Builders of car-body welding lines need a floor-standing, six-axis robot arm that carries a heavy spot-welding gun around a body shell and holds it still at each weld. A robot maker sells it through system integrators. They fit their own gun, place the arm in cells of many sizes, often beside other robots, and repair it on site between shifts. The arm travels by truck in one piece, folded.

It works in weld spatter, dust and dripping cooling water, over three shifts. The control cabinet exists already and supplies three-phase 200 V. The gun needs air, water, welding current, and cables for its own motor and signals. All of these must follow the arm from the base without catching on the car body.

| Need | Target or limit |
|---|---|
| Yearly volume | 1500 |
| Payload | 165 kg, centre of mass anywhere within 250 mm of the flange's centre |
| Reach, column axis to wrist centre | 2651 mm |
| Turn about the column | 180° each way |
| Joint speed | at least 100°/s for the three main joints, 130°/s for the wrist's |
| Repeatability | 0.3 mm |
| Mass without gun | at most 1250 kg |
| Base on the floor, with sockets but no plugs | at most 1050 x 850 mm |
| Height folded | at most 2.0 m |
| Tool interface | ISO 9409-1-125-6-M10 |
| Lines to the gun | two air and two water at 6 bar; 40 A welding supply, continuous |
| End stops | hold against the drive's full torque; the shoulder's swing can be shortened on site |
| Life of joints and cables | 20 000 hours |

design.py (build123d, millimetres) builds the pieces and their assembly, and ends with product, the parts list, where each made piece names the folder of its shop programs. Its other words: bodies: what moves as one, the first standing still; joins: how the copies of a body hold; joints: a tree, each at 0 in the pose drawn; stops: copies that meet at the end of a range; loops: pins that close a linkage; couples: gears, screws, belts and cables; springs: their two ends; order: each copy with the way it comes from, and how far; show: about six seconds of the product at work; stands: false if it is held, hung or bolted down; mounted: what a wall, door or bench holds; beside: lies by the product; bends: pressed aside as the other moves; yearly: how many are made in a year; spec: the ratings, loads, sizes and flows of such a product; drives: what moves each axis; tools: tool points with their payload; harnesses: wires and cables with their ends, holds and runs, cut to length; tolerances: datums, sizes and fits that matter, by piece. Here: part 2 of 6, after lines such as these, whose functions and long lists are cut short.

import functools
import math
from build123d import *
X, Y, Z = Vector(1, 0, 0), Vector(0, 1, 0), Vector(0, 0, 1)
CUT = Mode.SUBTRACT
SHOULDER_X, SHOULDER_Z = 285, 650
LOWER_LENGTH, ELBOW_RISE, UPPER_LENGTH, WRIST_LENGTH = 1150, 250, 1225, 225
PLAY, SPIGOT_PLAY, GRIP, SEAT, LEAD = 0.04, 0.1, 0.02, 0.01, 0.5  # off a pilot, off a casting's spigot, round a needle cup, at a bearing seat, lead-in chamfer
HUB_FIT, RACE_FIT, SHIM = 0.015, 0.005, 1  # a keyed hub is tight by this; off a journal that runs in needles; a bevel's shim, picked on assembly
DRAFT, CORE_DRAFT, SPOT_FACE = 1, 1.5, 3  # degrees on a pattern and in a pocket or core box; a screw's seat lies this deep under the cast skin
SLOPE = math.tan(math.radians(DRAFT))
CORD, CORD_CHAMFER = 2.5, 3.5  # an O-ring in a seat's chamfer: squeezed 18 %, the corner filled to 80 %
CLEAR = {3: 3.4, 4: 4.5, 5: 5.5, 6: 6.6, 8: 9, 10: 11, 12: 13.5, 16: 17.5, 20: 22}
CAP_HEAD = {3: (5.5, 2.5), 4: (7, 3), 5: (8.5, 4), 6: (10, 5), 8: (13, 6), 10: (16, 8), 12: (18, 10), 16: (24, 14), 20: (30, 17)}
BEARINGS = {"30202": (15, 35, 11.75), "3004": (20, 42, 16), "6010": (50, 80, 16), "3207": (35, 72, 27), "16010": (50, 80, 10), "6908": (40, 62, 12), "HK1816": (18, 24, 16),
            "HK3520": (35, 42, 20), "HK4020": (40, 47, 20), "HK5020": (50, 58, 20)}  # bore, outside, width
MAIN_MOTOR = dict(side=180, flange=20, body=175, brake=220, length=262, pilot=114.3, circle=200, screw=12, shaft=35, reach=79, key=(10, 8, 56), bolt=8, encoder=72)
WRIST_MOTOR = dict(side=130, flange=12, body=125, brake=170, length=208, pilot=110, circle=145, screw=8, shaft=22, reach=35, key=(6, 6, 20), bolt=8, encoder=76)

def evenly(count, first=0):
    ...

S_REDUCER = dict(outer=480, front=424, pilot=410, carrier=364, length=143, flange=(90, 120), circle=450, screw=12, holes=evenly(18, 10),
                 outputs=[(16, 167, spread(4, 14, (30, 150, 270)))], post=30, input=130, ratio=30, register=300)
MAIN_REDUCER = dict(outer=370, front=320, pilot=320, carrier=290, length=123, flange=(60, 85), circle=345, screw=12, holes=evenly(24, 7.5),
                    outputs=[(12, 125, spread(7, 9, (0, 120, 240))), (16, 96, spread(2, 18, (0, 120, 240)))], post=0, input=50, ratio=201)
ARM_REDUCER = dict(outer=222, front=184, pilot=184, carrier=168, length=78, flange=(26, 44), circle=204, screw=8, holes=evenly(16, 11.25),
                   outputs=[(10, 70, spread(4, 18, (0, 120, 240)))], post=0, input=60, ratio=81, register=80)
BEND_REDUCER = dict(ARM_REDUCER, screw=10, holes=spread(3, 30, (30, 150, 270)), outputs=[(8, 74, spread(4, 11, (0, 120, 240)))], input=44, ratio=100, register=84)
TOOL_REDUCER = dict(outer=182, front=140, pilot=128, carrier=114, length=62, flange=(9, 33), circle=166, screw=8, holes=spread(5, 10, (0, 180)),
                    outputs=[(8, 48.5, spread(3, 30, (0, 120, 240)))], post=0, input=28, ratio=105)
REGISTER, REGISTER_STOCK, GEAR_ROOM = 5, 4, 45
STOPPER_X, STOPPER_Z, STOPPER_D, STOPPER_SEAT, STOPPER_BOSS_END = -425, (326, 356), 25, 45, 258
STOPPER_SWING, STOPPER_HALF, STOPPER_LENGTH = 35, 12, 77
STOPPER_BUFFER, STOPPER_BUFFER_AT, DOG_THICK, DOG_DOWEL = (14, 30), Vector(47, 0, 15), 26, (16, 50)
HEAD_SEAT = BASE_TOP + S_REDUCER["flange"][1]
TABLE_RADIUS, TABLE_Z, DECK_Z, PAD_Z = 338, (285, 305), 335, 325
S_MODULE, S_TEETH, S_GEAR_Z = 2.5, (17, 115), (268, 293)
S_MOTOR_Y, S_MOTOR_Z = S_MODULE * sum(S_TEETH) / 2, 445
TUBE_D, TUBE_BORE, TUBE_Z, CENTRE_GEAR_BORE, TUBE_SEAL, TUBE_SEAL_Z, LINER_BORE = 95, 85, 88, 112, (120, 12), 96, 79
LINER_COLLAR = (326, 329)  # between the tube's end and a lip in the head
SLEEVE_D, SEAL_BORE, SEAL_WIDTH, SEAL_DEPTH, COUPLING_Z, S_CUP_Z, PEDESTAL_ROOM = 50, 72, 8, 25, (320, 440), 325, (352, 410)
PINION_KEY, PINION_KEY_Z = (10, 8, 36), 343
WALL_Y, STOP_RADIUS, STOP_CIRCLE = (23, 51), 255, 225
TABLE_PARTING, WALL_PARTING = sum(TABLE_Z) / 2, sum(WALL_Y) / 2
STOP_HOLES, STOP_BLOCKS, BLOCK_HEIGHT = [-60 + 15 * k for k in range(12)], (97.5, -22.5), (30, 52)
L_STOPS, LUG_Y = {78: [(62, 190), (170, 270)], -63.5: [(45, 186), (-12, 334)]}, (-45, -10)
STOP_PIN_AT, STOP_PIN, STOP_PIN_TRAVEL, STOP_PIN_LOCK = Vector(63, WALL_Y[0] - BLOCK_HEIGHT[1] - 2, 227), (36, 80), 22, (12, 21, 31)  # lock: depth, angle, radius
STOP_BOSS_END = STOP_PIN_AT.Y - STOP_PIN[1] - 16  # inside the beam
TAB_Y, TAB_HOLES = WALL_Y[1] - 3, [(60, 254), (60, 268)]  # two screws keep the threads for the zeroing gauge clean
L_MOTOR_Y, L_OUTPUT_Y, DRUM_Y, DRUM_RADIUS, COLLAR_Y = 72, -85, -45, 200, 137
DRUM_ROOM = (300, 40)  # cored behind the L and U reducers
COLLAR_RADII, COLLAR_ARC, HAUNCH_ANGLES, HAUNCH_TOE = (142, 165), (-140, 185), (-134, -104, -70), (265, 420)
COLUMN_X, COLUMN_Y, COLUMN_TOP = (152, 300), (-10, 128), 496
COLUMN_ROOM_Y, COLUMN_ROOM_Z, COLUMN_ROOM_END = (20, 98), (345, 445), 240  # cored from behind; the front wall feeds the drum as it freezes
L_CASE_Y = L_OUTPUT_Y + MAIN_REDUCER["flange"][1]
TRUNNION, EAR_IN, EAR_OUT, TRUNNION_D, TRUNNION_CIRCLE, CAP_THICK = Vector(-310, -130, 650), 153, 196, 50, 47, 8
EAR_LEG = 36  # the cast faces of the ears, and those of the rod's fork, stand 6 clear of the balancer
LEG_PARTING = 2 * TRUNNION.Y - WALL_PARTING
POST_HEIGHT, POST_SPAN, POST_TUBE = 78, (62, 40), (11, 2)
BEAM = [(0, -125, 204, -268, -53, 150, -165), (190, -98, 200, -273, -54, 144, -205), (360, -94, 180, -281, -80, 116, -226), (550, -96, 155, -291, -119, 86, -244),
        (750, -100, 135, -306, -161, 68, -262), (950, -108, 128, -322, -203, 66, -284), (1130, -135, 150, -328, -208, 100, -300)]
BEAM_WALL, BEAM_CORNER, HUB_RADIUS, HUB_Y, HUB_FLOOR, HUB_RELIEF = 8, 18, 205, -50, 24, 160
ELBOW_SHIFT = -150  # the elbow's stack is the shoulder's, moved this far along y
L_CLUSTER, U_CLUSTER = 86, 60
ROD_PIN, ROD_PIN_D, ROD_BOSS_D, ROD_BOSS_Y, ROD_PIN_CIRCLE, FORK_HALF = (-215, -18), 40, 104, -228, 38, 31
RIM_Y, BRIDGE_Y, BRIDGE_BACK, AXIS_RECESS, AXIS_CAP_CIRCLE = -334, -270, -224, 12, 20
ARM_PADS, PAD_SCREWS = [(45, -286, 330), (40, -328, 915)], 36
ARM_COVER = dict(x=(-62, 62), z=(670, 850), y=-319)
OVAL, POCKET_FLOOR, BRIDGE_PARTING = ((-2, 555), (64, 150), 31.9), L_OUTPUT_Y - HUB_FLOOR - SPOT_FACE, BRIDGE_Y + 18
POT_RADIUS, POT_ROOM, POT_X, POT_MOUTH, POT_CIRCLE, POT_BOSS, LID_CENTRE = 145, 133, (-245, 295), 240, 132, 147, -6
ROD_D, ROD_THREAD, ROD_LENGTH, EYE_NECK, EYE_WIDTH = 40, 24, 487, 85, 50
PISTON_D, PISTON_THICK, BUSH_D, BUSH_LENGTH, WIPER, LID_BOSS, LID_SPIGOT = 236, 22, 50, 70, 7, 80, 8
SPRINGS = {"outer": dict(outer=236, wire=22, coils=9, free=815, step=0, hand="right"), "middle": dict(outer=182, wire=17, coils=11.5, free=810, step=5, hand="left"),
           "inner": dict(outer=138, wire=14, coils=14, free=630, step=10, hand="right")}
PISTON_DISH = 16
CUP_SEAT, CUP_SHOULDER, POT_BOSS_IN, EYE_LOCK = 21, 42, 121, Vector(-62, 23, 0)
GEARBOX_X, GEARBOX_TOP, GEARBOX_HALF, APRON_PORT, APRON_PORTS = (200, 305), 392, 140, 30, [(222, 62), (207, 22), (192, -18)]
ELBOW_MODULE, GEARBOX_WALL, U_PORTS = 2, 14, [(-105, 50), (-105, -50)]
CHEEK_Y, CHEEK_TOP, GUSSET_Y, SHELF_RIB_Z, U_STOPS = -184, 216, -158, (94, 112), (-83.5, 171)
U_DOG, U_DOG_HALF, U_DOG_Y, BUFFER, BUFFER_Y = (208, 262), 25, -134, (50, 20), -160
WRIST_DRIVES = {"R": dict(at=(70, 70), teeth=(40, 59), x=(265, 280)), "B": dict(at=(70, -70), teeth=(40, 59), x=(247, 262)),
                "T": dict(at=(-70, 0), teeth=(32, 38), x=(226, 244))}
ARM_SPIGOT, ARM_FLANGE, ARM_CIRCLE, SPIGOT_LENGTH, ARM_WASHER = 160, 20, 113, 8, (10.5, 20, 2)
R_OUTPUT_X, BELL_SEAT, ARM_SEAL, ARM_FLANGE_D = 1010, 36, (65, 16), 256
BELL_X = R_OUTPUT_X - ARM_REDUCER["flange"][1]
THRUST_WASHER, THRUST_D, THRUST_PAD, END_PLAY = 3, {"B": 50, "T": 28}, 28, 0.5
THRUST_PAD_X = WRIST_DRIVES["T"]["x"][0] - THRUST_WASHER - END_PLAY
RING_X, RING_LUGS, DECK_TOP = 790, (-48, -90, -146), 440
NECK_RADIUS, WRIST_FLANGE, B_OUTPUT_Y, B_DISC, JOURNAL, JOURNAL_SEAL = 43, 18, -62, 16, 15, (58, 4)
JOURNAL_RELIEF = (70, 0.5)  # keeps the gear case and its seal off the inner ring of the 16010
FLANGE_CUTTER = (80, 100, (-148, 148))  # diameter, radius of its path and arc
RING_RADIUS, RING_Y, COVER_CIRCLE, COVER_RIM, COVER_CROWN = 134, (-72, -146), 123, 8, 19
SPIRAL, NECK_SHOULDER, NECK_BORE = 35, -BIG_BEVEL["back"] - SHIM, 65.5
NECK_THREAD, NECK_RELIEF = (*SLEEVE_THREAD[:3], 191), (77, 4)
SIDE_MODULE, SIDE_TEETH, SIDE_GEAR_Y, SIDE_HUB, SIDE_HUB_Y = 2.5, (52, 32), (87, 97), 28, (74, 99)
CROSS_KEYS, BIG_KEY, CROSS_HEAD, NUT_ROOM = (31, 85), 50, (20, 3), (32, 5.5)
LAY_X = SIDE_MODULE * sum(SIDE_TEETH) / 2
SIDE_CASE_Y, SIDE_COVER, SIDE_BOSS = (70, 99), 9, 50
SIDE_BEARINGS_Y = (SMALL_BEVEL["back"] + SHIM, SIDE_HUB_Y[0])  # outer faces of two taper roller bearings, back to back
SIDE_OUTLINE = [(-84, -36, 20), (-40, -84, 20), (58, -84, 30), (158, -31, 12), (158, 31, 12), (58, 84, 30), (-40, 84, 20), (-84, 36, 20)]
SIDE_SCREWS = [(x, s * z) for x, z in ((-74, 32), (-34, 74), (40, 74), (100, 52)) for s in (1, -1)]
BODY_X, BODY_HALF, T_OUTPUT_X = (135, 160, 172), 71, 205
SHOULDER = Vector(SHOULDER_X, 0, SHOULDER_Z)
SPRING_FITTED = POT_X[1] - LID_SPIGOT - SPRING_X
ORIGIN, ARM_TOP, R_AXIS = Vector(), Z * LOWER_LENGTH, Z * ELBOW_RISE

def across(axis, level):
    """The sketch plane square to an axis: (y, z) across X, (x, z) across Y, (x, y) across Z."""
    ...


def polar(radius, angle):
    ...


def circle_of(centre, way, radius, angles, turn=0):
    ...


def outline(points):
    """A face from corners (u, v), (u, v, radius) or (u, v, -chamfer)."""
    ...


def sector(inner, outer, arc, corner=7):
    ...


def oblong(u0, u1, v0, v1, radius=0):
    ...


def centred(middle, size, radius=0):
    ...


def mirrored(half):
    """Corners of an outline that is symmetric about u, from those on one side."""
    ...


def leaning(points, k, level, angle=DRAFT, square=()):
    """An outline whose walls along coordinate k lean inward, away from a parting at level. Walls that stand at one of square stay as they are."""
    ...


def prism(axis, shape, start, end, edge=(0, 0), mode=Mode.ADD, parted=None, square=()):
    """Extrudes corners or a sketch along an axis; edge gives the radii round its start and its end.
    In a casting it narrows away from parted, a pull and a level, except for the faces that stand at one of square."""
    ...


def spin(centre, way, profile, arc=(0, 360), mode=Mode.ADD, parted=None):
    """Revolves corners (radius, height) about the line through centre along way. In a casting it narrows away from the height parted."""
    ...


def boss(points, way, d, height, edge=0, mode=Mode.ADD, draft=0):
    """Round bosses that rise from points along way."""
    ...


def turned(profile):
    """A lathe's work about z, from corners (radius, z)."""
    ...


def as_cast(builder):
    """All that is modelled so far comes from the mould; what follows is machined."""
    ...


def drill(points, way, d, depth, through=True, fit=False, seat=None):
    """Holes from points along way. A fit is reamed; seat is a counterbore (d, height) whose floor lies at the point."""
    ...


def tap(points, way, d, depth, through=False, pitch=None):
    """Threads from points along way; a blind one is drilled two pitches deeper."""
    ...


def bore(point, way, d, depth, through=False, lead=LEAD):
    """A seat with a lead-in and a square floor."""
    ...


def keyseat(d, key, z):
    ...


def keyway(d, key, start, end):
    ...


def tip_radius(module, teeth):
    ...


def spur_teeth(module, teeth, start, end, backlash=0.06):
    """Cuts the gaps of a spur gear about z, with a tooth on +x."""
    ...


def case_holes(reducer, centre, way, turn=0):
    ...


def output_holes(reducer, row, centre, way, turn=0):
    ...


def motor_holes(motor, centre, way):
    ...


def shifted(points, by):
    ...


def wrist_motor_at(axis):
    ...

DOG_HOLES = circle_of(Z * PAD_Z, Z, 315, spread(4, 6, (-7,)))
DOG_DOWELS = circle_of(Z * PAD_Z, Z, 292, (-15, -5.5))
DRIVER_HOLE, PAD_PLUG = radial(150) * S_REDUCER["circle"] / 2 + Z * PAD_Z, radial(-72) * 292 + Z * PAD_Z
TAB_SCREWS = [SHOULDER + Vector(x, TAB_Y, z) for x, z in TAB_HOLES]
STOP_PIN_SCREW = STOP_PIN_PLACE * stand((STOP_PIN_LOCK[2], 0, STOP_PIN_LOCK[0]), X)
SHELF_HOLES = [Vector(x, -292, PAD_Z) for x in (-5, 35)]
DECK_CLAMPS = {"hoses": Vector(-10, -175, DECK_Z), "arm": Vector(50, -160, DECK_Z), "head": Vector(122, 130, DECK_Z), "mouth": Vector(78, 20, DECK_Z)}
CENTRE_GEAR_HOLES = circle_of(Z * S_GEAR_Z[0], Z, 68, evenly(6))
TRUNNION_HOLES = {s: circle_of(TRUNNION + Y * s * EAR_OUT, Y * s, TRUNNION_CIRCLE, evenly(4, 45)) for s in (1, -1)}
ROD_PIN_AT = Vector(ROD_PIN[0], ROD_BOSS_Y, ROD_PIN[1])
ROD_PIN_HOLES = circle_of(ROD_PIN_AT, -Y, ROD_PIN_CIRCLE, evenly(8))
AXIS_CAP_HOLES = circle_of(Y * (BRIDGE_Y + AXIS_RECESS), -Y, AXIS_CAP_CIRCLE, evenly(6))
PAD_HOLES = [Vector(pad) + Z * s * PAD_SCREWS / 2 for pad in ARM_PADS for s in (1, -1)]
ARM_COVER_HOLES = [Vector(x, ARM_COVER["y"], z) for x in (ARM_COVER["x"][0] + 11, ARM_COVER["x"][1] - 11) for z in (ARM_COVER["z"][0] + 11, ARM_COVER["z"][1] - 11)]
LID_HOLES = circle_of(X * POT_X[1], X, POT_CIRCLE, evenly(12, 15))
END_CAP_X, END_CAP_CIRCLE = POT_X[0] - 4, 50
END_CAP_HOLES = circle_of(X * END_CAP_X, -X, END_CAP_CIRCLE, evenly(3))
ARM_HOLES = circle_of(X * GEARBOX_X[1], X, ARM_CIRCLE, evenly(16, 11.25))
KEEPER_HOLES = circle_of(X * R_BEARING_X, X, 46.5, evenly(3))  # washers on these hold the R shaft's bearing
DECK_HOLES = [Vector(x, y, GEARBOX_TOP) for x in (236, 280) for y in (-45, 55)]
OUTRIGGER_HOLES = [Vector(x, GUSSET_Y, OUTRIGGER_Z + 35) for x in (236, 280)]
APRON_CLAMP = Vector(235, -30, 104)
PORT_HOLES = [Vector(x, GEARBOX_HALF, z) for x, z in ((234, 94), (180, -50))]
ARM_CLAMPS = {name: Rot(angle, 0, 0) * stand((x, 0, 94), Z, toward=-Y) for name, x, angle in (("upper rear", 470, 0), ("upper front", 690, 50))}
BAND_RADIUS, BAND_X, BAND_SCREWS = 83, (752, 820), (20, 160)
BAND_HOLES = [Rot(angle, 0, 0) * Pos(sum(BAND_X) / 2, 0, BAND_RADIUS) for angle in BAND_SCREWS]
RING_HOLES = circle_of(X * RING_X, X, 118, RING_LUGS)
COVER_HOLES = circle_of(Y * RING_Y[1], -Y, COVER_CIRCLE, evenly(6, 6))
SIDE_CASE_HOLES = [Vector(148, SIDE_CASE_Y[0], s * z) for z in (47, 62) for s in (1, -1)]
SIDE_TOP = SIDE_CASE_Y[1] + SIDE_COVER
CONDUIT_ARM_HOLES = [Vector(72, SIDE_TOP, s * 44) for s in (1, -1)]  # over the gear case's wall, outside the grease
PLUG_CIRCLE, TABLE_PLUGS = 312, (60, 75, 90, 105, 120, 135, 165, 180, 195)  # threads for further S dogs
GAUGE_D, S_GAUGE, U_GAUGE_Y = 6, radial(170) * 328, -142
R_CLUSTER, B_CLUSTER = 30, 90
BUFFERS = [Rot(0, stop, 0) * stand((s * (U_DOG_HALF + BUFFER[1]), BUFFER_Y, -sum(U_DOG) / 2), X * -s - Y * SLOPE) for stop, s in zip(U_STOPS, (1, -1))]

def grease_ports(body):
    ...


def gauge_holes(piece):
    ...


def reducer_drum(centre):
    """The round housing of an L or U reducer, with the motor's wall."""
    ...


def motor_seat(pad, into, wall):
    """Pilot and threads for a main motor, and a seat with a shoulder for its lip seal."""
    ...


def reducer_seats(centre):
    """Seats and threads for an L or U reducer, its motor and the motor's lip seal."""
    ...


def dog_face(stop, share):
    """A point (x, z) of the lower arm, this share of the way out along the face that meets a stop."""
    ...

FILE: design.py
def make_turning_head():
    """It is parted in its table. The shoulder wall and the far ear each stand between side cores, whose boxes draw along y."""
    foot, far = TABLE_PARTING, TRUNNION.Y - EAR_IN
    table, wall, leg = (Z, TABLE_PARTING), (Y, WALL_PARTING), (Y, LEG_PARTING)
    with BuildPart() as head:
        spin(ORIGIN, Z, [(0, HEAD_SEAT), (208, HEAD_SEAT), (210, TABLE_Z[0], -8), (TABLE_RADIUS, TABLE_Z[0], -2), (TABLE_RADIUS, TABLE_Z[1], -2.5),
                         (240, TABLE_Z[1], 25), (212, DECK_Z, 15), (0, DECK_Z)], parted=TABLE_PARTING)
        for arc in ((-32, 32), (-101, -68)):
            prism(Z, sector(272, 328, arc), TABLE_Z[1] - 8, PAD_Z, edge=(0, 3), parted=table)
        # Shoulder wall: stop flange, zeroing tab and the near ear of the balancer
        ear = [(-200, 700), (-290, 722), (-345, 590), (-225, 470, 150), (-185, foot)]
        arch = [(-110, foot), (-110, 610, 60), (10, 610, 45), (40, 500, 60), (145, 425, 30), (145, foot)]
        prism(Y, [(200, 850), (128, 848), (30, 712, 150), *ear, *arch, (290, foot), (296, 385, 40), (400, 440)], *WALL_Y, parted=wall)
        spin(SHOULDER, Y, [(0, WALL_Y[0]), (STOP_RADIUS, WALL_Y[0], -1.5), (STOP_RADIUS, WALL_Y[1], -1.5), (0, WALL_Y[1])], parted=WALL_PARTING)
        prism(Y, [(SHOULDER_X + 6, 890), (SHOULDER_X + 15, 928, 4), (SHOULDER_X + 76, 928, 4), (SHOULDER_X + 82, 870)], *WALL_Y, parted=wall)
        prism(Y, oblong(SHOULDER_X + 21, SHOULDER_X + 69, 897, 924, 4), TAB_Y, WALL_Y[1], mode=CUT)
        prism(Y, [(SHOULDER_X + 61, 929), (SHOULDER_X + 66, 925), (SHOULDER_X + 71, 929)], *WALL_Y, mode=CUT)  # sighting notch
        reducer_drum(SHOULDER)
        front, rear = ([tuple(Vector(*dog_face(stop, share)).rotate(Axis.Z, -stop))[:2] for share in shares] for stop, shares in zip(L_STOPS, ((-0.08, 0.52), (0, 0.8))))
        for lug in ([front[0], (*front[1], 4), (232, -122, 120), (192, -168, 8), (135, -130)], [rear[0], (*rear[1], 10), (-268, 60, 30), (-190, -10)]):
            prism(Y, [(SHOULDER_X + x, SHOULDER_Z + z, *edge) for x, z, *edge in lug], *LUG_Y, edge=(3, 0), parted=wall)
        prism(Y, Pos(SHOULDER_X, SHOULDER_Z) * sector(*COLLAR_RADII, COLLAR_ARC), 55, COLLAR_Y - 3, edge=(0, 5), parted=wall)  # collar round the motor
        collar = circle_of(SHOULDER + Y * COLLAR_Y, Y, 152, (22, -20, 120))
        boss(shifted(collar, Y * (55 - COLLAR_Y)), Y, 29, COLLAR_Y - 55, edge=-1.5, draft=DRAFT)
        boss(circle_of(SHOULDER + Y * 91, Y, 155, (-12,)), Z.rotate(Axis.Y, -12), 26, 13, edge=-2)  # a loose piece in the core box
        prism(Z, oblong(*COLUMN_X, *COLUMN_Y, 30), TABLE_Z[1] - 5, COLUMN_TOP, parted=wall)  # column under the drum
        haunch = [(SHOULDER_X + x, SHOULDER_Z + z) for x, z in (polar(sum(COLLAR_RADII) / 2, angle) for angle in HAUNCH_ANGLES)]
        prism(Y, [*haunch, HAUNCH_TOE, (haunch[0][0], HAUNCH_TOE[1])], 55, COLUMN_Y[1] - 4, parted=wall)
        prism(Y, [(140, 672), (-140, 672, 40), (-165, 560, 80), (-140, 300), (-118, 300), (-141, 560, 60), (-122, 650, 20), (140, 650)], 45, 70, edge=(0, 5), parted=wall)  # rib
        # Far ear, its leg and the saddle between the ears
        prism(Y, [(-240, 690, 30), *ear[1:4], (-135, foot), (-45, foot), (-110, 470, 200)], far - EAR_LEG, far, edge=(5, 5), parted=leg)
        prism(X, [(far - 10, 300), (30, 300), (30, 500), (-40, 415, 90), (-220, 415, 90), (far - 10, 500)], -174, -148, parted=table)
        prism(X, [(far - 20, 300), (-110, 300), (-110, DECK_Z - 5), (-190, 400, 60), (far - 20, 432)], -125, -99, edge=(5, 5), parted=table)  # buttress
        prism(Y, [(-160, 300), (-160, 396), (-104, 396, 10), (-60, DECK_Z + 4, 40), (-30, DECK_Z - 12), (-30, 300)], -223, -201, edge=(5, 5), parted=table)
        prism(Z, sector(200, TABLE_RADIUS - 2, (-132, -99), 12), foot, DECK_Z - 2, edge=(0, 8), parted=table)  # the table is thicker under the leg
        for s in (1, -1):
            spin(TRUNNION, Y * s, [(0, EAR_IN), (75, EAR_IN, -3), (75, EAR_OUT - 4, 8), (58, EAR_OUT - 4), (58, EAR_OUT), (0, EAR_OUT)], parted=WALL_PARTING - TRUNNION.Y)
        fork_pads = [(-215, 635), (-215, 545)]
        for x, z in fork_pads:
            prism(Y, oblong(x - 19, x + 43, z - 19, z + 19, 6), far - 73, far - 8, edge=(3, 0), parted=leg)
        prism(Z, centred((0, S_MOTOR_Y), (189, 189), 24), TABLE_Z[1] - 5, S_MOTOR_Z, parted=table)  # S motor's pedestal
        boss([(0, S_MOTOR_Y + 85, 398)], Y, 30, 12, edge=-1.5, draft=DRAFT)
        boss([DRIVER_HOLE - Z * 25], Z, 45, 25, draft=DRAFT)
        boss([DRIVER_HOLE + Z * 15], -Z, 46, 15, mode=CUT, draft=CORE_DRAFT)
        # Rooms for the S gears, and cored hollows
        land = S_REDUCER["register"] / 2
        spin(Z * HEAD_SEAT, Z, [(0, 0), (land - REGISTER_STOCK, 0), (land - REGISTER_STOCK, REGISTER + 1), (land + 3, REGISTER + 1), (land + 2, GEAR_ROOM, -3), (0, GEAR_ROOM)], mode=CUT)
        boss([(0, S_MOTOR_Y, HEAD_SEAT + 8)], Z, SEAL_BORE + 5, 52, mode=CUT, draft=CORE_DRAFT)
        spin(Y * S_MOTOR_Y, Z, [(0, PEDESTAL_ROOM[0]), (76, PEDESTAL_ROOM[0], -8), (76, PEDESTAL_ROOM[1], -8), (0, PEDESTAL_ROOM[1])], mode=CUT, parted=sum(PEDESTAL_ROOM) / 2)
        prism(X, oblong(*COLUMN_ROOM_Y, *COLUMN_ROOM_Z, 30), 140, COLUMN_ROOM_END, mode=CUT, parted=(X, 0))
        boss([SHOULDER + Y * L_CASE_Y], Y, *DRUM_ROOM, edge=-2, mode=CUT, draft=CORE_DRAFT)
        as_cast(head)
        reducer_seats(SHOULDER)
        drill(case_holes(MAIN_REDUCER, SHOULDER + Y * 58, Y)[:9] + case_holes(MAIN_REDUCER, SHOULDER + Y * 58, Y)[-5:], -Y, 8, 28)
        drill(circle_of(SHOULDER + Y * WALL_Y[1], Y, STOP_CIRCLE, STOP_HOLES), -Y, CLEAR[20], WALL_Y[1] - WALL_Y[0])
        drill([SHOULDER + Vector(34, WALL_Y[1], 263)], -Y, 16, WALL_Y[1] - WALL_Y[0])
        tap(TAB_SCREWS, -Y, 5, 14)
        tap(collar, -Y, 8, 16)
        tap([(x + a, far - 73, z) for x, z in fork_pads for a in (-3, 27)], Y, 12, 20)
        for s in (1, -1):
            bore(TRUNNION + Y * s * EAR_OUT, Y * -s, TRUNNION_D, EAR_OUT - EAR_IN, through=True)
            tap(TRUNNION_HOLES[s], Y * -s, 6, 14)
        motor_seat(Vector(0, S_MOTOR_Y, S_MOTOR_Z), -Z, S_MOTOR_Z - PEDESTAL_ROOM[1])
        bore((0, S_MOTOR_Y, PEDESTAL_ROOM[0]), -Z, BEARINGS["HK5020"][1] - GRIP, PEDESTAL_ROOM[0] - S_CUP_Z, lead=0)
        bore((0, S_MOTOR_Y, S_CUP_Z), -Z, SLEEVE_D + 3, 11, through=True, lead=0)
        bore(Z * HEAD_SEAT, Z, S_REDUCER["register"], REGISTER + 1, through=True, lead=0)
        bore(Z * (HEAD_SEAT + GEAR_ROOM), Z, TUBE_D, LINER_COLLAR[1] - HEAD_SEAT - GEAR_ROOM)
        bore(Z * LINER_COLLAR[1], Z, TUBE_BORE + 1, DECK_Z - LINER_COLLAR[1], through=True, lead=0)
        drill([S_GAUGE + Z * TABLE_Z[0]], Z, GAUGE_D, TABLE_Z[1] - TABLE_Z[0], fit=True)
        tap(output_holes(S_REDUCER, 0, Z * HEAD_SEAT, Z), Z, 16, 30)
        tap(DOG_HOLES, -Z, 12, 28)
        drill(DOG_DOWELS, -Z, DOG_DOWEL[0], DOG_DOWEL[1] - DOG_THICK, through=False, fit=True)
        tap([DRIVER_HOLE, PAD_PLUG], -Z, 20, PAD_Z - TABLE_Z[0], through=True, pitch=1.5)
        tap(SHELF_HOLES, -Z, 8, 16)
        tap(DECK_CLAMPS.values(), -Z, 8, 15)
        tap(circle_of(Z * TABLE_Z[1], Z, PLUG_CIRCLE, TABLE_PLUGS), -Z, 16, TABLE_Z[1] - TABLE_Z[0], through=True)
        grease_ports("head")
    return head.part


def beam(wall=0):
    """The lower arm's box section, ridged along its parting. With a wall it is the room inside, whose core is glued from two halves that draw along y."""
    sections, corner, slant = [], BEAM_CORNER - wall / 2, 0.4 * wall
    for z, back, front, outer, inner, bevel_x, bevel_y in BEAM:
        points = [(back + wall, inner - wall), (back + wall, outer + 36 + slant), (back + 30 + slant, outer + wall), (bevel_x - slant, outer + wall),
                  (front - wall, bevel_y + slant), (front - wall, inner - wall)]
        points = leaning([(*point, corner) for point in points], 0, 0)
        sections.append(Plane.XY.offset(z) * outline(leaning(points, 1, (inner + bevel_y) / 2) if wall else points))
    return loft(sections, mode=Mode.PRIVATE)

def make_lower_arm():
    """It is parted through both its axes. Cores form the hubs' faces, the pockets and the dogs, and their boxes draw along y."""
    floor, top_hub, middle = POCKET_FLOOR, HUB_Y + ELBOW_SHIFT, (X, 0)
    with BuildPart() as room:
        add(beam(BEAM_WALL))
        spin(ORIGIN, -Y, [(0, 0), (187, 0), (184, 130), (189, 400), (0, 400)], mode=CUT)
        spin(ARM_TOP, -Y, [(0, 0), (181, 0), (175, 236, 10), (157, 256, 10), (160, 400), (0, 400)], mode=CUT)  # leaves a wall round the U reducer's nose
        prism(Z, oblong(-250, 250, -400, 0), -10, 120, mode=CUT)
        prism(Z, oblong(-250, 250, -400, -244), 120, 165, mode=CUT)
        prism(Y, centred((STOP_PIN_AT.X, STOP_PIN_AT.Z), (60, 60), 18), STOP_BOSS_END, STOP_PIN_AT.Y, mode=CUT, parted=(Y, 0))  # round the stop pin
        prism(Y, oblong(-60, 60, LOWER_LENGTH - U_DOG[1] - 40, LOWER_LENGTH, 30), -222, -150, mode=CUT, parted=(Y, 0))  # under the U dog
        prism(Y, centred(OVAL[0], [size + 2 * BEAM_WALL for size in OVAL[1]], OVAL[2] + BEAM_WALL), -310, -266, mode=CUT, parted=(Y, -310))  # collar of the oval window
        prism(Y, [(116, 252, 8), (86, 304, 10), (58, 316, 10), (18, 296, 8), (28, 274, 8)], -110, 2, edge=(0, 5), parted=(Y, -110))
    with BuildPart() as dog:
        front, rear = L_STOPS
        loft([across(Y, y) * outline([(*point, 7) for point in (dog_face(front, 0.1), dog_face(front, ahead), *crown, dog_face(rear, astern), dog_face(rear, 0.15))])
              for y, ahead, crown, astern in ((-92, 1, [(132, 362), (50, 400)], 1), (16, 0.67, [(96, 314), (60, 332)], 0.79))])
        # The dog's body passes the bolt-on blocks; its pin meets them
        boss([Y * (WALL_Y[0] - BLOCK_HEIGHT[1] - 2)], Y, 2 * STOP_RADIUS + 14, 60, mode=CUT)
    with BuildPart() as ledge:  # round the pocket's floor, scalloped at the screws
        spin(Y * floor, -Y, [(137, -1), (171, -1), (171, 7), (140, 7, 3)])
        boss(output_holes(MAIN_REDUCER, 0, Y * floor, Y, L_CLUSTER), -Y, 48, 12, mode=CUT)
    with BuildPart() as arm:
        add(beam())
        spin(ORIGIN, -Y, [(0, -HUB_Y), (HUB_RADIUS, -HUB_Y, 3), (HUB_RADIUS, 140, 60), (182, 264), (0, 264)])
        prism(X, [(-126, -260), (-136, -135, 200), (-290, 190), (-320, 190), (-320, -260)], -260, 260, mode=CUT)  # the rim falls away from the beam
        spin(ORIGIN, -Y, [(0, -floor), (168, -floor, 14), (174, 300), (0, 300)], mode=CUT)  # pocket for the screws
        add(ledge.part)
        # Bridge over the pocket, with a web under each arm, and the fork for the balancer's rod
        prism(Y, [(-150, -20, 8), (-60, -28, 40), (20, 10, 40), (122, 168, 8), (42, 200, 8), (-4, 78, 60), (-86, 34, 60), (-150, 28, 8)], BRIDGE_Y + 2, BRIDGE_Y + 36, edge=(4, 4),
              parted=(Y, BRIDGE_PARTING))
        prism(Z, [(-46, BRIDGE_Y + 20), (-140, BRIDGE_Y + 8, 10), (-158, ROD_BOSS_Y + 4), (-182, ROD_BOSS_Y + 12), (-182, floor + 5), (-46, floor + 5)], -16, 4, parted=(Y, BRIDGE_Y))
        prism(Y, [(36, 34, 6), (108, 146), (94, 155), (22, 43, 6)], BRIDGE_PARTING, floor + 5, parted=(Y, BRIDGE_Y))
        spin(ORIGIN, -Y, [(0, -BRIDGE_BACK), (58, -BRIDGE_BACK, 5), (58, -BRIDGE_Y, 4), (0, -BRIDGE_Y)], parted=-BRIDGE_PARTING)
        prism(Y, [(ROD_PIN[0] - 52, ROD_PIN[1] - 46, 44), (-150, -122, 8), (-177, -18, 60), (-177, 70, 8), (ROD_PIN[0] - 52, ROD_PIN[1] + 46, 44)], -190, HUB_Y - 2, edge=(6, 4), parted=middle)
        boss([ROD_PIN_AT + Y * 60], -Y, ROD_BOSS_D, 60, draft=DRAFT)
        boss([Y * HUB_Y], Y, 2 * DRUM_RADIUS + 12, 50, mode=CUT)
        add(dog.part)
        spin(ARM_TOP, -Y, [(0, -top_hub), (182, -top_hub, 3), (180, 275, 30), (162, -RIM_Y, 3), (0, -RIM_Y)])
        half = U_DOG_HALF + (BUFFER_Y + 212) * SLOPE
        prism(Y, oblong(-half, half, LOWER_LENGTH - U_DOG[1] - 1, LOWER_LENGTH - U_DOG[0] + 1, 5), -212, U_DOG_Y, edge=(0, 3), parted=(Y, -212))  # U dog
        for x, y, z in ARM_PADS:  # each runs to the parting
            prism(Y, oblong(-10, x + 22, z - 35, z + 35, 8), y, y + 16, parted=middle, square=[y])
        prism(Y, oblong(*ARM_COVER["x"], ARM_COVER["z"][0] - 1, ARM_COVER["z"][1] + 1, 12), ARM_COVER["y"], -296, parted=middle, square=[ARM_COVER["y"]])
        add(room.part, mode=CUT)
        spin(ARM_TOP, -Y, [(0, -floor - ELBOW_SHIFT), (142, -floor - ELBOW_SHIFT, 5), (145, 340), (0, 340)], mode=CUT)
        prism(Y, [(-300, -150), (-158, -150), (-170, -18, 60), (-140, 170), (-300, 170)], TRUNNION.Y - FORK_HALF, TRUNNION.Y + FORK_HALF, mode=CUT)
        prism(Y, oblong(-200, -144, -55, 85), TRUNNION.Y - FORK_HALF, TRUNNION.Y + FORK_HALF, mode=CUT)
        boss([Y * HUB_Y, ARM_TOP + Y * top_hub], -Y, HUB_RELIEF, HUB_Y - L_OUTPUT_Y + 4 + SPOT_FACE, edge=3, mode=CUT, draft=CORE_DRAFT)
        # Windows that carry the core
        prism(Y, centred(*OVAL), -310, -260, mode=CUT, parted=(Y, -310))
        prism(Y, oblong(-36, 36, 700, 820, 25), -330, -280, mode=CUT, parted=(Y, 0))
        boss([(10, -190, 717)], Y, 58, 60, mode=CUT, draft=CORE_DRAFT)
        as_cast(arm)
        for centre, turn in ((ORIGIN, L_CLUSTER), (ARM_TOP + Y * ELBOW_SHIFT, U_CLUSTER)):
            bore(centre + Y * HUB_Y, -Y, MAIN_REDUCER["front"] + 6, 28, lead=0)
            bore(centre + Y * (HUB_Y - 28), -Y, MAIN_REDUCER["carrier"], HUB_Y - 28 - L_OUTPUT_Y, lead=1)
            for row, (d, _, _) in enumerate(MAIN_REDUCER["outputs"]):
                drill(output_holes(MAIN_REDUCER, row, centre + Y * (floor + SPOT_FACE), Y, turn), Y, CLEAR[d], HUB_FLOOR, seat=(CAP_HEAD[d][0] + 3, SPOT_FACE))
        bore(ROD_PIN_AT, Y, ROD_PIN_D, TRUNNION.Y - FORK_HALF - ROD_BOSS_Y, through=True)
        bore((ROD_PIN[0], HUB_Y, ROD_PIN[1]), -Y, ROD_PIN_D, HUB_Y - TRUNNION.Y - FORK_HALF, through=True, lead=0)
        tap(ROD_PIN_HOLES, Y, 10, 20)
        tap(AXIS_CAP_HOLES, Y, 8, 16)
        tap(PAD_HOLES, Y, 8, 22, through=True)
        tap(ARM_COVER_HOLES, Y, 6, 11)
        bore(Y * BRIDGE_Y, Y, 78, AXIS_RECESS)
        tap([(60, 16, 302)], -Y, 8, 14, through=True)  # for the zeroing gauge
        drill([(0, U_GAUGE_Y, LOWER_LENGTH - U_DOG[0])], -Z, GAUGE_D, U_DOG[1] - U_DOG[0], fit=True)
        tap(circle_of(Y * floor, Y, 102, (60, 300), L_CLUSTER), Y, 8, HUB_FLOOR + SPOT_FACE, through=True)  # for jacking screws
        bore(STOP_PIN_AT, -Y, *STOP_PIN)
        tap([(STOP_PIN_SCREW * Pos(0, 0, 1)).position], -STOP_PIN_SCREW.z_axis.direction, 10, 15, through=True)
    return arm.part


def make_balancer_case():
    """It is parted through its trunnions, round one core."""
    with BuildPart() as case:
        spin(ORIGIN, X, [(0, END_CAP_X), (62, END_CAP_X), (64, POT_X[0]), (POT_RADIUS, POT_X[0] + 8, 18), (POT_RADIUS, POT_X[1]), (0, POT_X[1])])
        prism(Y, [(-22, 20), (-12, 116, 20), (10, 134, 20), (96, 84), (96, 20)], 103, 121, edge=(3, 3), parted=(Z, 0))  # lifting lug
        spin(ORIGIN, X, [(0, END_CAP_X), (24, END_CAP_X), (24, POT_X[0] + 13), (POT_ROOM, POT_X[0] + 20, 10), (POT_ROOM, POT_X[1] - 60, 20), (POT_MOUTH / 2 - 4, POT_X[1] - 32),
                         (POT_MOUTH / 2 - 4, POT_X[1]), (0, POT_X[1])], mode=CUT)
        for s in (1, -1):
            spin(ORIGIN, Y * s, [(0, POT_BOSS_IN), (CUP_SHOULDER / 2 - 2, POT_BOSS_IN), (42, POT_BOSS_IN + 2), (42, POT_BOSS), (0, POT_BOSS)])
        as_cast(case)
        bore(X * POT_X[1], -X, POT_MOUTH, 42, through=True)
        for s in (1, -1):
            bore(Y * s * POT_BOSS, Y * -s, BEARINGS["HK4020"][1] - GRIP, CUP_SEAT)
            bore(Y * s * (POT_BOSS - CUP_SEAT), Y * -s, CUP_SHOULDER, POT_BOSS - CUP_SEAT - POT_BOSS_IN, through=True, lead=0)
        drill([(12, 121, 112)], -Y, 18, 18)
        tap(LID_HOLES, -X, 10, 22)
        tap(END_CAP_HOLES, X, 6, 19, through=True)
    return case.part


def make_elbow_casing():
    """It is parted in its web, square to the U axis."""
    side, x0, x1, web, middle = GEARBOX_HALF, *GEARBOX_X, [y + ELBOW_SHIFT for y in WALL_Y], (Y, WALL_PARTING + ELBOW_SHIFT)
    with BuildPart() as casing:
        reducer_drum(Y * ELBOW_SHIFT)
        prism(X, [(-side, 150, 30), (-100, 110, 20), (side, 115, 14), (side, GEARBOX_TOP, 20), (-85, GEARBOX_TOP, 20), (-side, 335, 30)], x0 + 2, x1)
        prism(Y, [(20, 150), (60, 178, 40), (x1 - 6, 178), (x1 - 6, 130, 30), (232, -85, 30), (150, -125)], web[0] + 2, web[1] - 2, edge=(2, 2), parted=middle)
        low, high = ([tuple((place * Pos(along, 0, (web[0] + 4 - BUFFER_Y) * SLOPE)).position)[::2] for along in (45, -30)] for place in BUFFERS)
        prism(Y, [low[0], (*low[1], 4), (x1 - 6, 130, 30), (x1 - 6, CHEEK_TOP, 12), (108, CHEEK_TOP, 30), (66, 262, 20), (*high[1], 6), high[0], (120, 120)], CHEEK_Y, web[0] + 4, edge=(2, 0), parted=middle)
        prism(Y, [(40, 190), (40, 256), (x0 + 2, 332, 40), (x1 - 6, 332, 12), (x1 - 6, 190)], GUSSET_Y, web[0] - 1, edge=(4, 0), parted=middle)
        prism(Y, [(108, 174, 8), (279, 174, 10), (279, 134, 20), (249, 52, 10), (198, 48, 8), (172, 122, 150)], CHEEK_Y, -side, edge=(0, 5), mode=CUT, parted=(Y, CHEEK_Y))
        # Apron that shields the cables
        prism(Y, [(x1 - 1, 135), (234, -87, 30), (165, -107, 25), (122, -45, 25), (132, 20, 40), (x0 + 4, 135)], web[0] + 8, side, parted=middle)
        prism(Y, [(x1 - 24, 110), (223, -76, 20), (170, -88, 10), (100, -88), (100, 110)], web[1] + 24, side - 14, edge=(8, 8), mode=CUT, parted=(X, 0), square=[110, side - 14])
        prism(Z, [(-50, web[1] - 4), (-50, web[1] + 24, 10), (120, -20, 150), (x0 + 10, side - 20), (x0 + 10, web[1] - 4)], SHELF_RIB_Z[0] - 3, SHELF_RIB_Z[1] + 1, edge=(4, 0), parted=middle)
        for y, z in (drive["at"] for drive in WRIST_DRIVES.values()):
            prism(X, oblong(y - 68, y + 72, ELBOW_RISE + z - 67, ELBOW_RISE + z + 90, 8), -110, x0 + 2, mode=CUT)  # room for the motor
        for y, z in (drive["at"] for drive in WRIST_DRIVES.values()):
            prism(X, oblong(y - 64, y + 64, ELBOW_RISE + z - 64, ELBOW_RISE + z + 64, 22), x0, x0 + 4)
        prism(X, [(-190, 108), (-66, 48), (-66, 102), (-102, 102), (-190, 172)], 228, 272, edge=(14, 14), mode=CUT)  # way for the harness
        wall = GEARBOX_WALL  # round the gears' grease bath
        prism(X, [(wall - side, 157, 20), (-93, 110 + wall, 20), (side - wall, 114 + wall, 20), (side - wall, GEARBOX_TOP - wall, 20), (-78, GEARBOX_TOP - wall, 20), (wall - side, 328, 20)],
              x0 + 20, x1 - 22, mode=CUT, parted=(X, x1))
        boss([R_AXIS + X * (x0 + 10)], X, THRUST_PAD, THRUST_PAD_X - x0 - 10, draft=CORE_DRAFT)
        boss([APRON_CLAMP], Z, 30, 10)
        for y in {hole.Y for hole in DECK_HOLES}:  # ribs under the deck's screws
            prism(X, oblong(y - 10, y + 10, GEARBOX_TOP - 21, GEARBOX_TOP - 2, 6), x0 + 10, x1 - 10, parted=(X, x0))
        boss([Y * (L_CASE_Y + ELBOW_SHIFT)], Y, *DRUM_ROOM, edge=-2, mode=CUT, draft=CORE_DRAFT)
        as_cast(casing)
        reducer_seats(Y * ELBOW_SHIFT)
        drill(case_holes(MAIN_REDUCER, Y * (58 + ELBOW_SHIFT), Y)[10:], -Y, 8, 28)
        bore(R_AXIS + X * x1, -X, ARM_SPIGOT, 22, through=True, lead=CORD_CHAMFER)
        tap(shifted(ARM_HOLES, R_AXIS), -X, 10, 17)
        for axis in WRIST_DRIVES:
            bore(wrist_motor_at(axis), X, WRIST_MOTOR["pilot"], 21, through=True, lead=0)
            tap(motor_holes(WRIST_MOTOR, wrist_motor_at(axis), X), X, 8, 16)
        tap(DECK_HOLES, -Z, 8, 14)
        tap(OUTRIGGER_HOLES, Y, 8, 16)
        tap([APRON_CLAMP], Z, 8, 14)
        for place in BUFFERS:
            tap([place.position], -place.z_axis.direction, 10, 16)
        tap(PORT_HOLES, -Y, 5, 11)
        drill([(x, side, z) for x, z in APRON_PORTS], -Y, APRON_PORT, 14)
        grease_ports("elbow")
        gauge_holes("elbow")
    return casing.part


def make_upper_arm():
    """It is parted along its axis; side cores form the lugs and the slanted boss."""
    x0 = GEARBOX_X[1]
    start, flange, spigot = x0 - SPIGOT_LENGTH, x0 + ARM_FLANGE, (ARM_SPIGOT - SPIGOT_PLAY) / 2
    with BuildPart() as arm:
        spin(ORIGIN, X, [(28, start), (spigot, start, -1), (spigot, x0), (ARM_FLANGE_D / 2, x0), (ARM_FLANGE_D / 2, flange + 1), (90, flange + 4, 10), (86, 505, 30),
                         (73, 550, 30), (72, 735, 10), (BAND_RADIUS, 748, 6), (BAND_RADIUS, 827, 12), (109, 852, 14), (109, 886), (111, 888), (111, BELL_X), (84, BELL_X), (84, 915), (98, 900), (98, 860), (72, 832),
                         (72, 755), (62, 740), (62, 545), (76, 500), (76, flange + 22, -8), (28, flange + 14)])
        for pad, height in zip(ARM_CLAMPS.values(), (15, 27)):
            boss([(pad * Pos(0, 0, -height)).position], pad.z_axis.direction, 37, height, edge=2, draft=DRAFT)
        prism(Y, oblong(858, 884, -34, 34, 4), -115, -98, edge=(2, 0), parted=(Z, 0))
        prism(Y, oblong(858, 884, -34, 34, 4), 98, 115, edge=(0, 2), parted=(Z, 0))
        for angle in RING_LUGS:
            spin(ORIGIN, X, [(78, RING_X - 22), (128, RING_X - 19, 3), (128, RING_X), (78, RING_X)], (angle - 6, angle + 6))
        as_cast(arm)
        bore(X * start, X, BEARINGS["6010"][1] - 2 * SEAT, BEARINGS["6010"][2])
        bore(X * (start + 16), X, *ARM_SEAL, lead=0)
        bore(X * BELL_X, -X, ARM_REDUCER["pilot"], BELL_SEAT)
        spin(ORIGIN, X, oblong(ARM_CIRCLE - 11, ARM_FLANGE_D / 2 + 1, flange - ARM_WASHER[2], flange + 4), mode=CUT)  # turned seat for the washers
        drill(ARM_HOLES, X, CLEAR[10], ARM_FLANGE - ARM_WASHER[2])
        gauge_holes("upper arm")
        tap(KEEPER_HOLES, X, 6, 12)
        tap(case_holes(ARM_REDUCER, X * BELL_X, X), -X, 8, 20)
        for pad, through in zip(ARM_CLAMPS.values(), (True, False)):
            tap([pad.position], -pad.z_axis.direction, 8, 18.5, through)
        for place in BAND_HOLES:
            tap([place.position], -place.z_axis.direction, 6, 11.2, through=True)
        tap(RING_HOLES, -X, 6, 13)
        for s in (1, -1):
            tap([(871, s * 115, z) for z in (-22, 22)], Y * -s, 6, 10)
    return arm.part


def side_shaft_seats(x, mouth):
    """Seats for the two cups of a cross shaft, with a shoulder between them. The inner one opens at the level mouth."""
    (inner, outer), (_, d, width), top = SIDE_BEARINGS_Y, BEARINGS["30202"], SIDE_CASE_Y[0] + JOURNAL
    bore((x, top, 0), -Y, d - GRIP, top - outer + width)
    bore((x, outer - width, 0), -Y, d - 5, outer - width - mouth, through=True, lead=0)
    bore((x, mouth, 0), Y, d - GRIP, inner + width - mouth, lead=0)


def make_wrist_base():
    """It is parted through both its axes, round one core."""
    back, side, disc = R_OUTPUT_X - UPPER_LENGTH, SIDE_CASE_Y[0], B_OUTPUT_Y + B_DISC
    flange = back + WRIST_FLANGE
    with BuildPart() as wrist:
        spin(ORIGIN, X, [(0, back), (84, back), (84, flange + 2, 2), (56, flange + 4, 4), (NECK_RADIUS, -165, 30), (NECK_RADIUS, -10), (0, -10)])
        spin(ORIGIN, Y, [(0, B_OUTPUT_Y), (91, B_OUTPUT_Y), (91, disc + 1, 4), (54, disc + 4, 4), (50, 46, 22), (30, 52, 4), (29, side),
                         (SIDE_BOSS / 2 + SEAT, side), (SIDE_BOSS / 2 + SEAT, side + JOURNAL, -LEAD), (0, side + JOURNAL)])
        prism(Z, [(back + 10, 0), (back + 10, -76), (-150, -58, 60), (-60, -58), (-60, 0)], -9, 9, edge=(3, 3), parted=(Z, 0))  # rib to the disc
        boss([X * (back - 1)], X, NECK_BORE - 6, -back - 19, mode=CUT)
        spin(ORIGIN, Y, [(0, B_OUTPUT_Y), (39, B_OUTPUT_Y), (39, 35.5, 6), (0, 38)], mode=CUT)  # room for the bevel gears
        as_cast(wrist)
        (_, seat, shoulder, ring), (thread, _, mouth, floor) = spindle_seat("3207"), NECK_THREAD
        bore(X * back, X, ARM_REDUCER["register"], -mouth - back)
        for d, start, end in ((thread, mouth, floor), (NECK_RELIEF[0], floor, floor - NECK_RELIEF[1]), (seat + 0.5, floor - NECK_RELIEF[1], ring), (seat, ring, shoulder)):
            bore(X * -start, X, d, start - end, lead=0)
        bore(X * -shoulder, X, NECK_BORE, shoulder - 19, through=True, lead=0)
        bore(Y * B_OUTPUT_Y, Y, BEND_REDUCER["register"], REGISTER + 1)
        side_shaft_seats(0, 35.5)
        with BuildSketch(mode=Mode.PRIVATE) as swath:  # a disc cutter faces the screws' seat from one side of the rib to the other
            SlotArc(Edge.make_circle(FLANGE_CUTTER[1], Plane.XY, *FLANGE_CUTTER[2]), FLANGE_CUTTER[0])
        prism(X, swath.sketch, flange, flange + 14, mode=CUT)
        drill(output_holes(ARM_REDUCER, 0, X * flange, X, R_CLUSTER), -X, CLEAR[10], WRIST_FLANGE)
        drill(output_holes(BEND_REDUCER, 0, Y * disc, Y, B_CLUSTER), -Y, CLEAR[8], B_DISC, seat=(CAP_HEAD[8][0] + 2, SPOT_FACE + 1))
        grease_ports("wrist")
        gauge_holes("wrist")
    return wrist.part


def make_wrist_body():
    """It is parted through both its axes. Both reducers' screws bear on machined faces."""
    (x0, x1, x2), middle, side = BODY_X, (Z, 0), SIDE_CASE_Y[0]
    with BuildPart() as body:
        spin(ORIGIN, Y, [(0, RING_Y[1]), (RING_RADIUS, RING_Y[1]), (RING_RADIUS, RING_Y[0] - 22, 20), (118, RING_Y[0]), (0, RING_Y[0])])
        prism(Y, [(60, -108), (x0, -70, 30), (x1 - 2, -70), (x1 - 2, 70), (x0, 70, 30), (60, 108)], -129, RING_Y[0] - 2, edge=(10, 3), parted=middle)
        prism(X, [(-112, -BODY_HALF, 10), (side, -BODY_HALF), (side, BODY_HALF), (-112, BODY_HALF, 10)], x0 - 1, x1 + 2, parted=middle, square=[side])
        spin(ORIGIN, X, [(0, x1), (92, x1), (92, x2), (0, x2)])
        prism(Y, [(LAY_X - 35, -35, 35), (x0 + 5, -35), (x0 + 5, 35), (LAY_X - 35, 35, 35)], -33, side, edge=(10, 0), parted=middle, square=[side])  # box of the last bevel pair
        as_cast(body)
        seat = B_OUTPUT_Y - BEND_REDUCER["flange"][0]
        bore(Y * RING_Y[1], Y, BEND_REDUCER["outer"] + 4, seat - RING_Y[1])
        bore(Y * seat, Y, BEND_REDUCER["front"], RING_Y[0] - seat, through=True)
        drill(case_holes(BEND_REDUCER, Y * seat, Y), Y, CLEAR[10], RING_Y[0] - seat)
        tap(COVER_HOLES, Y, 6, 14)
        bore(X * x2, -X, TOOL_REDUCER["pilot"], 30)
        bore(X * (x2 - 30), -X, SIDE_BOSS, 40, lead=0)
        prism(Y, oblong(x0, x1 + 1, -BODY_HALF, BODY_HALF), side, side + 25, mode=CUT)  # the side's cutter skims the flange
        bore((LAY_X, side, 0), -Y, SIDE_BOSS + 2, 96)
        drill(case_holes(TOOL_REDUCER, X * x2, X), -X, CLEAR[8], x2 - x1)
        tap(SIDE_CASE_HOLES, -Y, 8, 18)
        grease_ports("tilt")
        gauge_holes("tilt")
    return body.part


def make_gear_case():
    """It is parted at the cover's face."""
    y0, y1 = SIDE_CASE_Y
    with BuildPart() as case:
        prism(Y, SIDE_OUTLINE, y0, y1, parted=(Y, y1))
        prism(Y, [(60, -80), (BODY_X[1] - 3, -70, 10), (BODY_X[1] - 3, 70, 10), (60, 80)], y0, y1, parted=(Y, y1))
        boss([(LAY_X, y0, 0)], -Y, SIDE_BOSS + 2 - SPIGOT_PLAY, y0 - SIDE_BEARINGS_Y[0])
        with BuildSketch(mode=Mode.PRIVATE) as room:
            for x, teeth in zip((0, LAY_X), SIDE_TEETH):
                with Locations((x, 0)):
                    Circle(tip_radius(SIDE_MODULE, teeth) + 3)
        prism(Y, room.sketch, y0 + JOURNAL, y1, mode=CUT, parted=(Y, y1))
        as_cast(case)
        _, seat, width = BEARINGS["16010"]
        bore(Y * (y0 + JOURNAL), -Y, seat - 2 * SEAT, width)
        bore(Y * (y0 + JOURNAL - width), -Y, *JOURNAL_RELIEF, lead=0)
        land = JOURNAL - width - JOURNAL_RELIEF[1]
        bore(Y * (y0 + land), -Y, JOURNAL_SEAL[0], land, through=True, lead=0)
        side_shaft_seats(LAY_X, SIDE_BEARINGS_Y[0])
        drill(shifted(SIDE_CASE_HOLES, Y * 20), -Y, CLEAR[8], 20, seat=(CAP_HEAD[8][0] + 1, y1 - y0 - 20))
        tap([(x, y1, z) for x, z in SIDE_SCREWS], -Y, 6, 16)
        tap(shifted(CONDUIT_ARM_HOLES, Y * -SIDE_COVER), -Y, 8, 17)
    return case.part


def make_gear_cover():
    with BuildPart() as cover:
        prism(Y, SIDE_OUTLINE, SIDE_CASE_Y[1], SIDE_TOP, edge=(0, 3), parted=(Y, 0))
        as_cast(cover)
        drill([(x, SIDE_TOP - SPOT_FACE, z) for x, z in SIDE_SCREWS], -Y, CLEAR[6], SIDE_COVER - SPOT_FACE, seat=(20, SPOT_FACE))  # the seats scallop the edge
        drill(shifted(CONDUIT_ARM_HOLES, Y * -SIDE_COVER), Y, CLEAR[8], SIDE_COVER)
        for x in (0, LAY_X):
            bore((x, SIDE_CASE_Y[1], 0), Y, *NUT_ROOM, lead=0)
        tap([(30, SIDE_CASE_Y[1], 0)], Y, 10, SIDE_COVER, through=True, pitch=1)
    return cover.part


# ---------------------------------------------------------------- turned and milled pieces


def ring_profile(inner, outer, start, end, edge=LEAD):
    inside = -edge if inner else 0
    return [(inner / 2, start, inside), (outer / 2, start, -edge), (outer / 2, end, -edge), (inner / 2, end, inside)]


def make_cable_tube():
    inner, outer = TUBE_BORE / 2, TUBE_D / 2 + 2 * GRIP
    with BuildPart() as tube:
        turned([(inner, TUBE_Z, -LEAD), (outer, TUBE_Z, -1.5), (outer, LINER_COLLAR[0], -1.5), (inner, LINER_COLLAR[0], -LEAD)])
    return tube.part


def make_tube_liner():
    """The bundles slide on it as S turns; its round mouths stand clear of the steel, and its collar is trapped."""
    inner, outer, collar, (low, high) = LINER_BORE / 2, TUBE_BORE / 2 + PLAY, TUBE_D / 2 - 1, LINER_COLLAR
    with BuildPart() as liner:
        turned([(inner, TUBE_Z - 3, 2), (outer, TUBE_Z - 3, -LEAD), (outer, low), (collar, low), (collar, high), (outer, high), (outer, DECK_Z + 3, -LEAD), (inner, DECK_Z + 3, 2)])
    return liner.part


def make_centre_gear():
    z0, z1 = S_GEAR_Z
    tip = tip_radius(S_MODULE, S_TEETH[1])
    with BuildPart() as gear:
        turned([(CENTRE_GEAR_BORE / 2, z0, -LEAD), (tip, z0), (tip, z1), (122, z1, -1), (118, z0 + 12, 2), (CENTRE_GEAR_BORE / 2, z0 + 12, -LEAD)])
        drill(CENTRE_GEAR_HOLES, Z, CLEAR[8], 12)
        spur_teeth(S_MODULE, S_TEETH[1], z0, z1, 0.12)
    return gear.part

def make_s_pinion():
    z0, z1 = S_GEAR_Z
    tip, shank, top = tip_radius(S_MODULE, S_TEETH[0]), (MAIN_MOTOR["shaft"] + HUB_FIT) / 2, S_MOTOR_Z - MAIN_MOTOR["reach"]
    with BuildPart() as pinion:
        turned([(7.5, z0), (tip, z0), (tip, z1), (shank, z1), (shank, top, -1), (4.5, top), (4.5, z0 + 12), (7.5, z0 + 12)])
        keyseat(MAIN_MOTOR["shaft"], PINION_KEY, PINION_KEY_Z)
        spur_teeth(S_MODULE, S_TEETH[0], z0, z1)
    return pinion.part


def make_s_coupling():
    with BuildPart() as sleeve:
        turned(ring_profile(MAIN_MOTOR["shaft"], SLEEVE_D - HUB_FIT, *COUPLING_Z, 1))  # the pinion's shank swells it to the needles' size
        keyway(MAIN_MOTOR["shaft"], PINION_KEY, *COUPLING_Z)
    return sleeve.part


def make_stopper():
    with BuildPart() as stopper:
        half = [(-26, 26, 25.9), (14, 26, 20), (32, STOPPER_HALF, 14), (STOPPER_LENGTH, STOPPER_HALF, STOPPER_HALF - 0.1)]
        prism(Z, mirrored(half), 0, STOPPER_Z[1] - STOPPER_Z[0] - 0.3)
        drill([ORIGIN], Z, STOPPER_D, STOPPER_Z[1] - STOPPER_Z[0] - 0.3, fit=True)
        drill([STOPPER_BUFFER_AT + Y * STOPPER_HALF], -Y, STOPPER_BUFFER[0], 2 * STOPPER_HALF)
    return stopper.part


def make_stopper_pin():
    height, shank = STOPPER_Z[1] - STOPPER_Z[0], (STOPPER_D - PLAY) / 2
    with BuildPart() as pin:
        turned([(CLEAR[8] / 2, -STOPPER_SEAT), (shank, -STOPPER_SEAT), (shank, height), (24, height, -LEAD), (24, height + 6, -1), (CLEAR[8] / 2, height + 6)])
    return pin.part


def make_s_dog():
    with BuildPart() as dog:
        tongue = mirrored([(346, 14, 20), (372, 14, 2), (378, 9.5, 2)])
        prism(Z, tongue + [(331, -28, 20), (316, -104, 10), (266, -92, 10), (274, -13, 6), (302, -9, 12), (302, 26, 5), (326, 26, 8)], PAD_Z, PAD_Z + DOG_THICK)
        drill(DOG_HOLES, Z, CLEAR[12], DOG_THICK)
        drill(DOG_DOWELS, Z, DOG_DOWEL[0], DOG_THICK, fit=True)
    return dog.part


def make_stop_block(side=1):
    """Its head faces the middle of the travel: side is 1 for the front block and -1 for the rear one."""
    (foot, head), (radius, half) = BLOCK_HEIGHT, polar(STOP_CIRCLE, 7.5)
    with BuildPart() as block:
        prism(Z, [(side * x, y, edge) for x, y, edge in ((-54, 0, 2), (54, 0, 2), (54, -foot, 3), (-8, -foot, 12), (-8, -head, 3), (-54, -head, 3))], radius - 15, radius + 30)
        tap([(side * half, 0, radius)], -Y, 20, foot, through=True)
        tap([(-side * half, 0, radius)], -Y, 20, head, through=True)
    return block.part


def make_rear_stop_block():
    return make_stop_block(-1)


def make_stop_pin():
    d, length = STOP_PIN
    with BuildPart() as pin:
        turned(ring_profile(0, d - PLAY, 0, length, 1))
        drill([(d / 2, 0, STOP_PIN_LOCK[0] + out) for out in (0, STOP_PIN_TRAVEL)], -X, 10.2, 4, through=False)
        tap([ORIGIN], Z, 8, 12)  # for the screw that draws it out
    return pin.part


def make_guard_post():
    with BuildPart() as post:
        spin(ORIGIN, Z, oblong(POST_TUBE[0] / 2 - POST_TUBE[1], POST_TUBE[0] / 2, 0, POST_HEIGHT))
    return post.part


def grease_way(top, outlets, side):
    """From a nipple in a pin's head to the middle of each needle bearing, on the side that carries no load."""
    tap([Z * top], -Z, 10, 8, pitch=1)
    drill([Z * top], -Z, 9, top - min(outlets) + 2, through=False)
    drill([side * ROD_PIN_D / 2 + Z * z for z in outlets], -side, 3, ROD_PIN_D / 2 - 3)


def make_trunnion_pin():
    """The round cap is the pin's own flange."""
    shoulder = POT_BOSS + 0.2 - EAR_OUT
    with BuildPart() as pin:
        turned([(0, shoulder - 23), (20, shoulder - 23, -1), (20, shoulder), ((TRUNNION_D - PLAY) / 2, shoulder, -LEAD), ((TRUNNION_D - PLAY) / 2, 0),
                (56, 0, -LEAD), (56, CAP_THICK, -1), (38, CAP_THICK, 1), (37, CAP_THICK + 8, 3), (0, CAP_THICK + 8)])
        drill(circle_of(ORIGIN, Z, TRUNNION_CIRCLE, evenly(4, 45)), Z, CLEAR[6], CAP_THICK)
        tap(circle_of(Z * CAP_THICK, Z, TRUNNION_CIRCLE, evenly(2, 90)), -Z, 6, CAP_THICK, through=True)  # for jacking screws
        grease_way(CAP_THICK + 8, [shoulder - 11], X)
    return pin.part


def make_rod_pin():
    length = HUB_Y - 5 - ROD_BOSS_Y
    with BuildPart() as pin:
        turned([(0, -length), (ROD_PIN_D / 2 - 0.01, -length, -1.5), (ROD_PIN_D / 2 - 0.01, 0), (50, 0, -LEAD), (50, CAP_THICK, -1), (0, CAP_THICK)])
        drill(circle_of(ORIGIN, Z, ROD_PIN_CIRCLE, evenly(8)), Z, CLEAR[10], CAP_THICK)
        grease_way(CAP_THICK, [ROD_BOSS_Y - TRUNNION.Y + s * 14 for s in (1, -1)], Y)
    return pin.part


def make_axis_cap():
    with BuildPart() as cap:
        turned(ring_profile(0, 76, 0, 4))
        drill(circle_of(ORIGIN, Z, AXIS_CAP_CIRCLE, evenly(6)), Z, CLEAR[8], 4)
    return cap.part


def spring_steps(floor, side, last):
    """Corners, from the outside in, of the pilots and steps that carry the springs."""
    rises = [size["step"] for size in SPRINGS.values()] + [last]
    return [corner for size, rise in zip(SPRINGS.values(), rises[1:]) for pilot in [size["outer"] / 2 - size["wire"] - 1]
            for corner in ((pilot, floor + side * size["step"]), (pilot, floor + side * rise, -LEAD))]


def make_balancer_lid():
    spigot = POT_MOUTH / 2 - PLAY
    with BuildPart() as lid:
        turned([(BUSH_D / 2, LID_CENTRE - LID_BOSS, -1), (38, LID_CENTRE - LID_BOSS, -2), (40, -LID_SPIGOT - PISTON_DISH, 5), *spring_steps(-LID_SPIGOT, -1, PISTON_DISH)[::-1],
                (spigot, -LID_SPIGOT, -1), (spigot, 0), (POT_RADIUS, 0, -LEAD), (POT_RADIUS, 12, -1), (104, 12), (42, LID_CENTRE), (BUSH_D / 2, LID_CENTRE, -1)])
        drill(circle_of(ORIGIN, Z, POT_CIRCLE, evenly(12, 15)), Z, CLEAR[10], 12)
    return lid.part


def make_balancer_rod():
    thread, root = ROD_THREAD / 2, ROD_D / 2
    with BuildPart() as rod:
        turned([(0, -50), (thread, -50, -2), (thread, 0), (root, 0, -1), (root, ROD_LENGTH, -1), (thread, ROD_LENGTH), (thread, ROD_LENGTH + 38, -2), (0, ROD_LENGTH + 38)])
    return rod.part


def make_piston():
    with BuildPart() as piston:
        turned([(12.25, -PISTON_THICK), (28, -PISTON_THICK), (34, -32), (60, -32), (PISTON_D / 2, -28), (PISTON_D / 2, -PISTON_DISH, -LEAD),
                *spring_steps(-PISTON_DISH, 1, PISTON_DISH), (12.25, 0)])
    return piston.part


def spring(outer, wire, step, **_):
    with BuildPart() as coil:
        spin(ORIGIN, Z, oblong(outer / 2 - wire, outer / 2, 0, SPRING_FITTED - 2 * step))
    return coil.part


def make_outer_spring():
    return spring(**SPRINGS["outer"])


def make_middle_spring():
    return spring(**SPRINGS["middle"])


def make_inner_spring():
    return spring(**SPRINGS["inner"])


def make_rod_eye():
    with BuildPart() as eye:
        prism(Z, [(-EYE_NECK, -23, 2), (-48, -23, 20), (-22, -38, 30), (38, -38, 37), (38, 38, 37), (-22, 38, 30), (-48, 23, 20), (-EYE_NECK, 23, 2)], -EYE_WIDTH / 2, EYE_WIDTH / 2)
        for s in (1, -1):
            bore(Z * s * EYE_WIDTH / 2, Z * -s, BEARINGS["HK4020"][1] - 2 * GRIP, CUP_SEAT)  # R6, since the pull stretches the eye
        bore(Z * (EYE_WIDTH / 2 - CUP_SEAT), -Z, CUP_SHOULDER, EYE_WIDTH - 2 * CUP_SEAT, through=True, lead=0)
        drill([X * -EYE_NECK], X, 25, 7, through=False)
        tap([X * -EYE_NECK], X, ROD_THREAD, 43)
        tap([EYE_LOCK], -Y, 6, 12, through=True)  # a set screw locks the rod against the springs' twist
    return eye.part


def make_t_pinion():
    return motor_pinion("T")


def make_b_pinion():
    return motor_pinion("B")


def make_r_pinion():
    return motor_pinion("R")
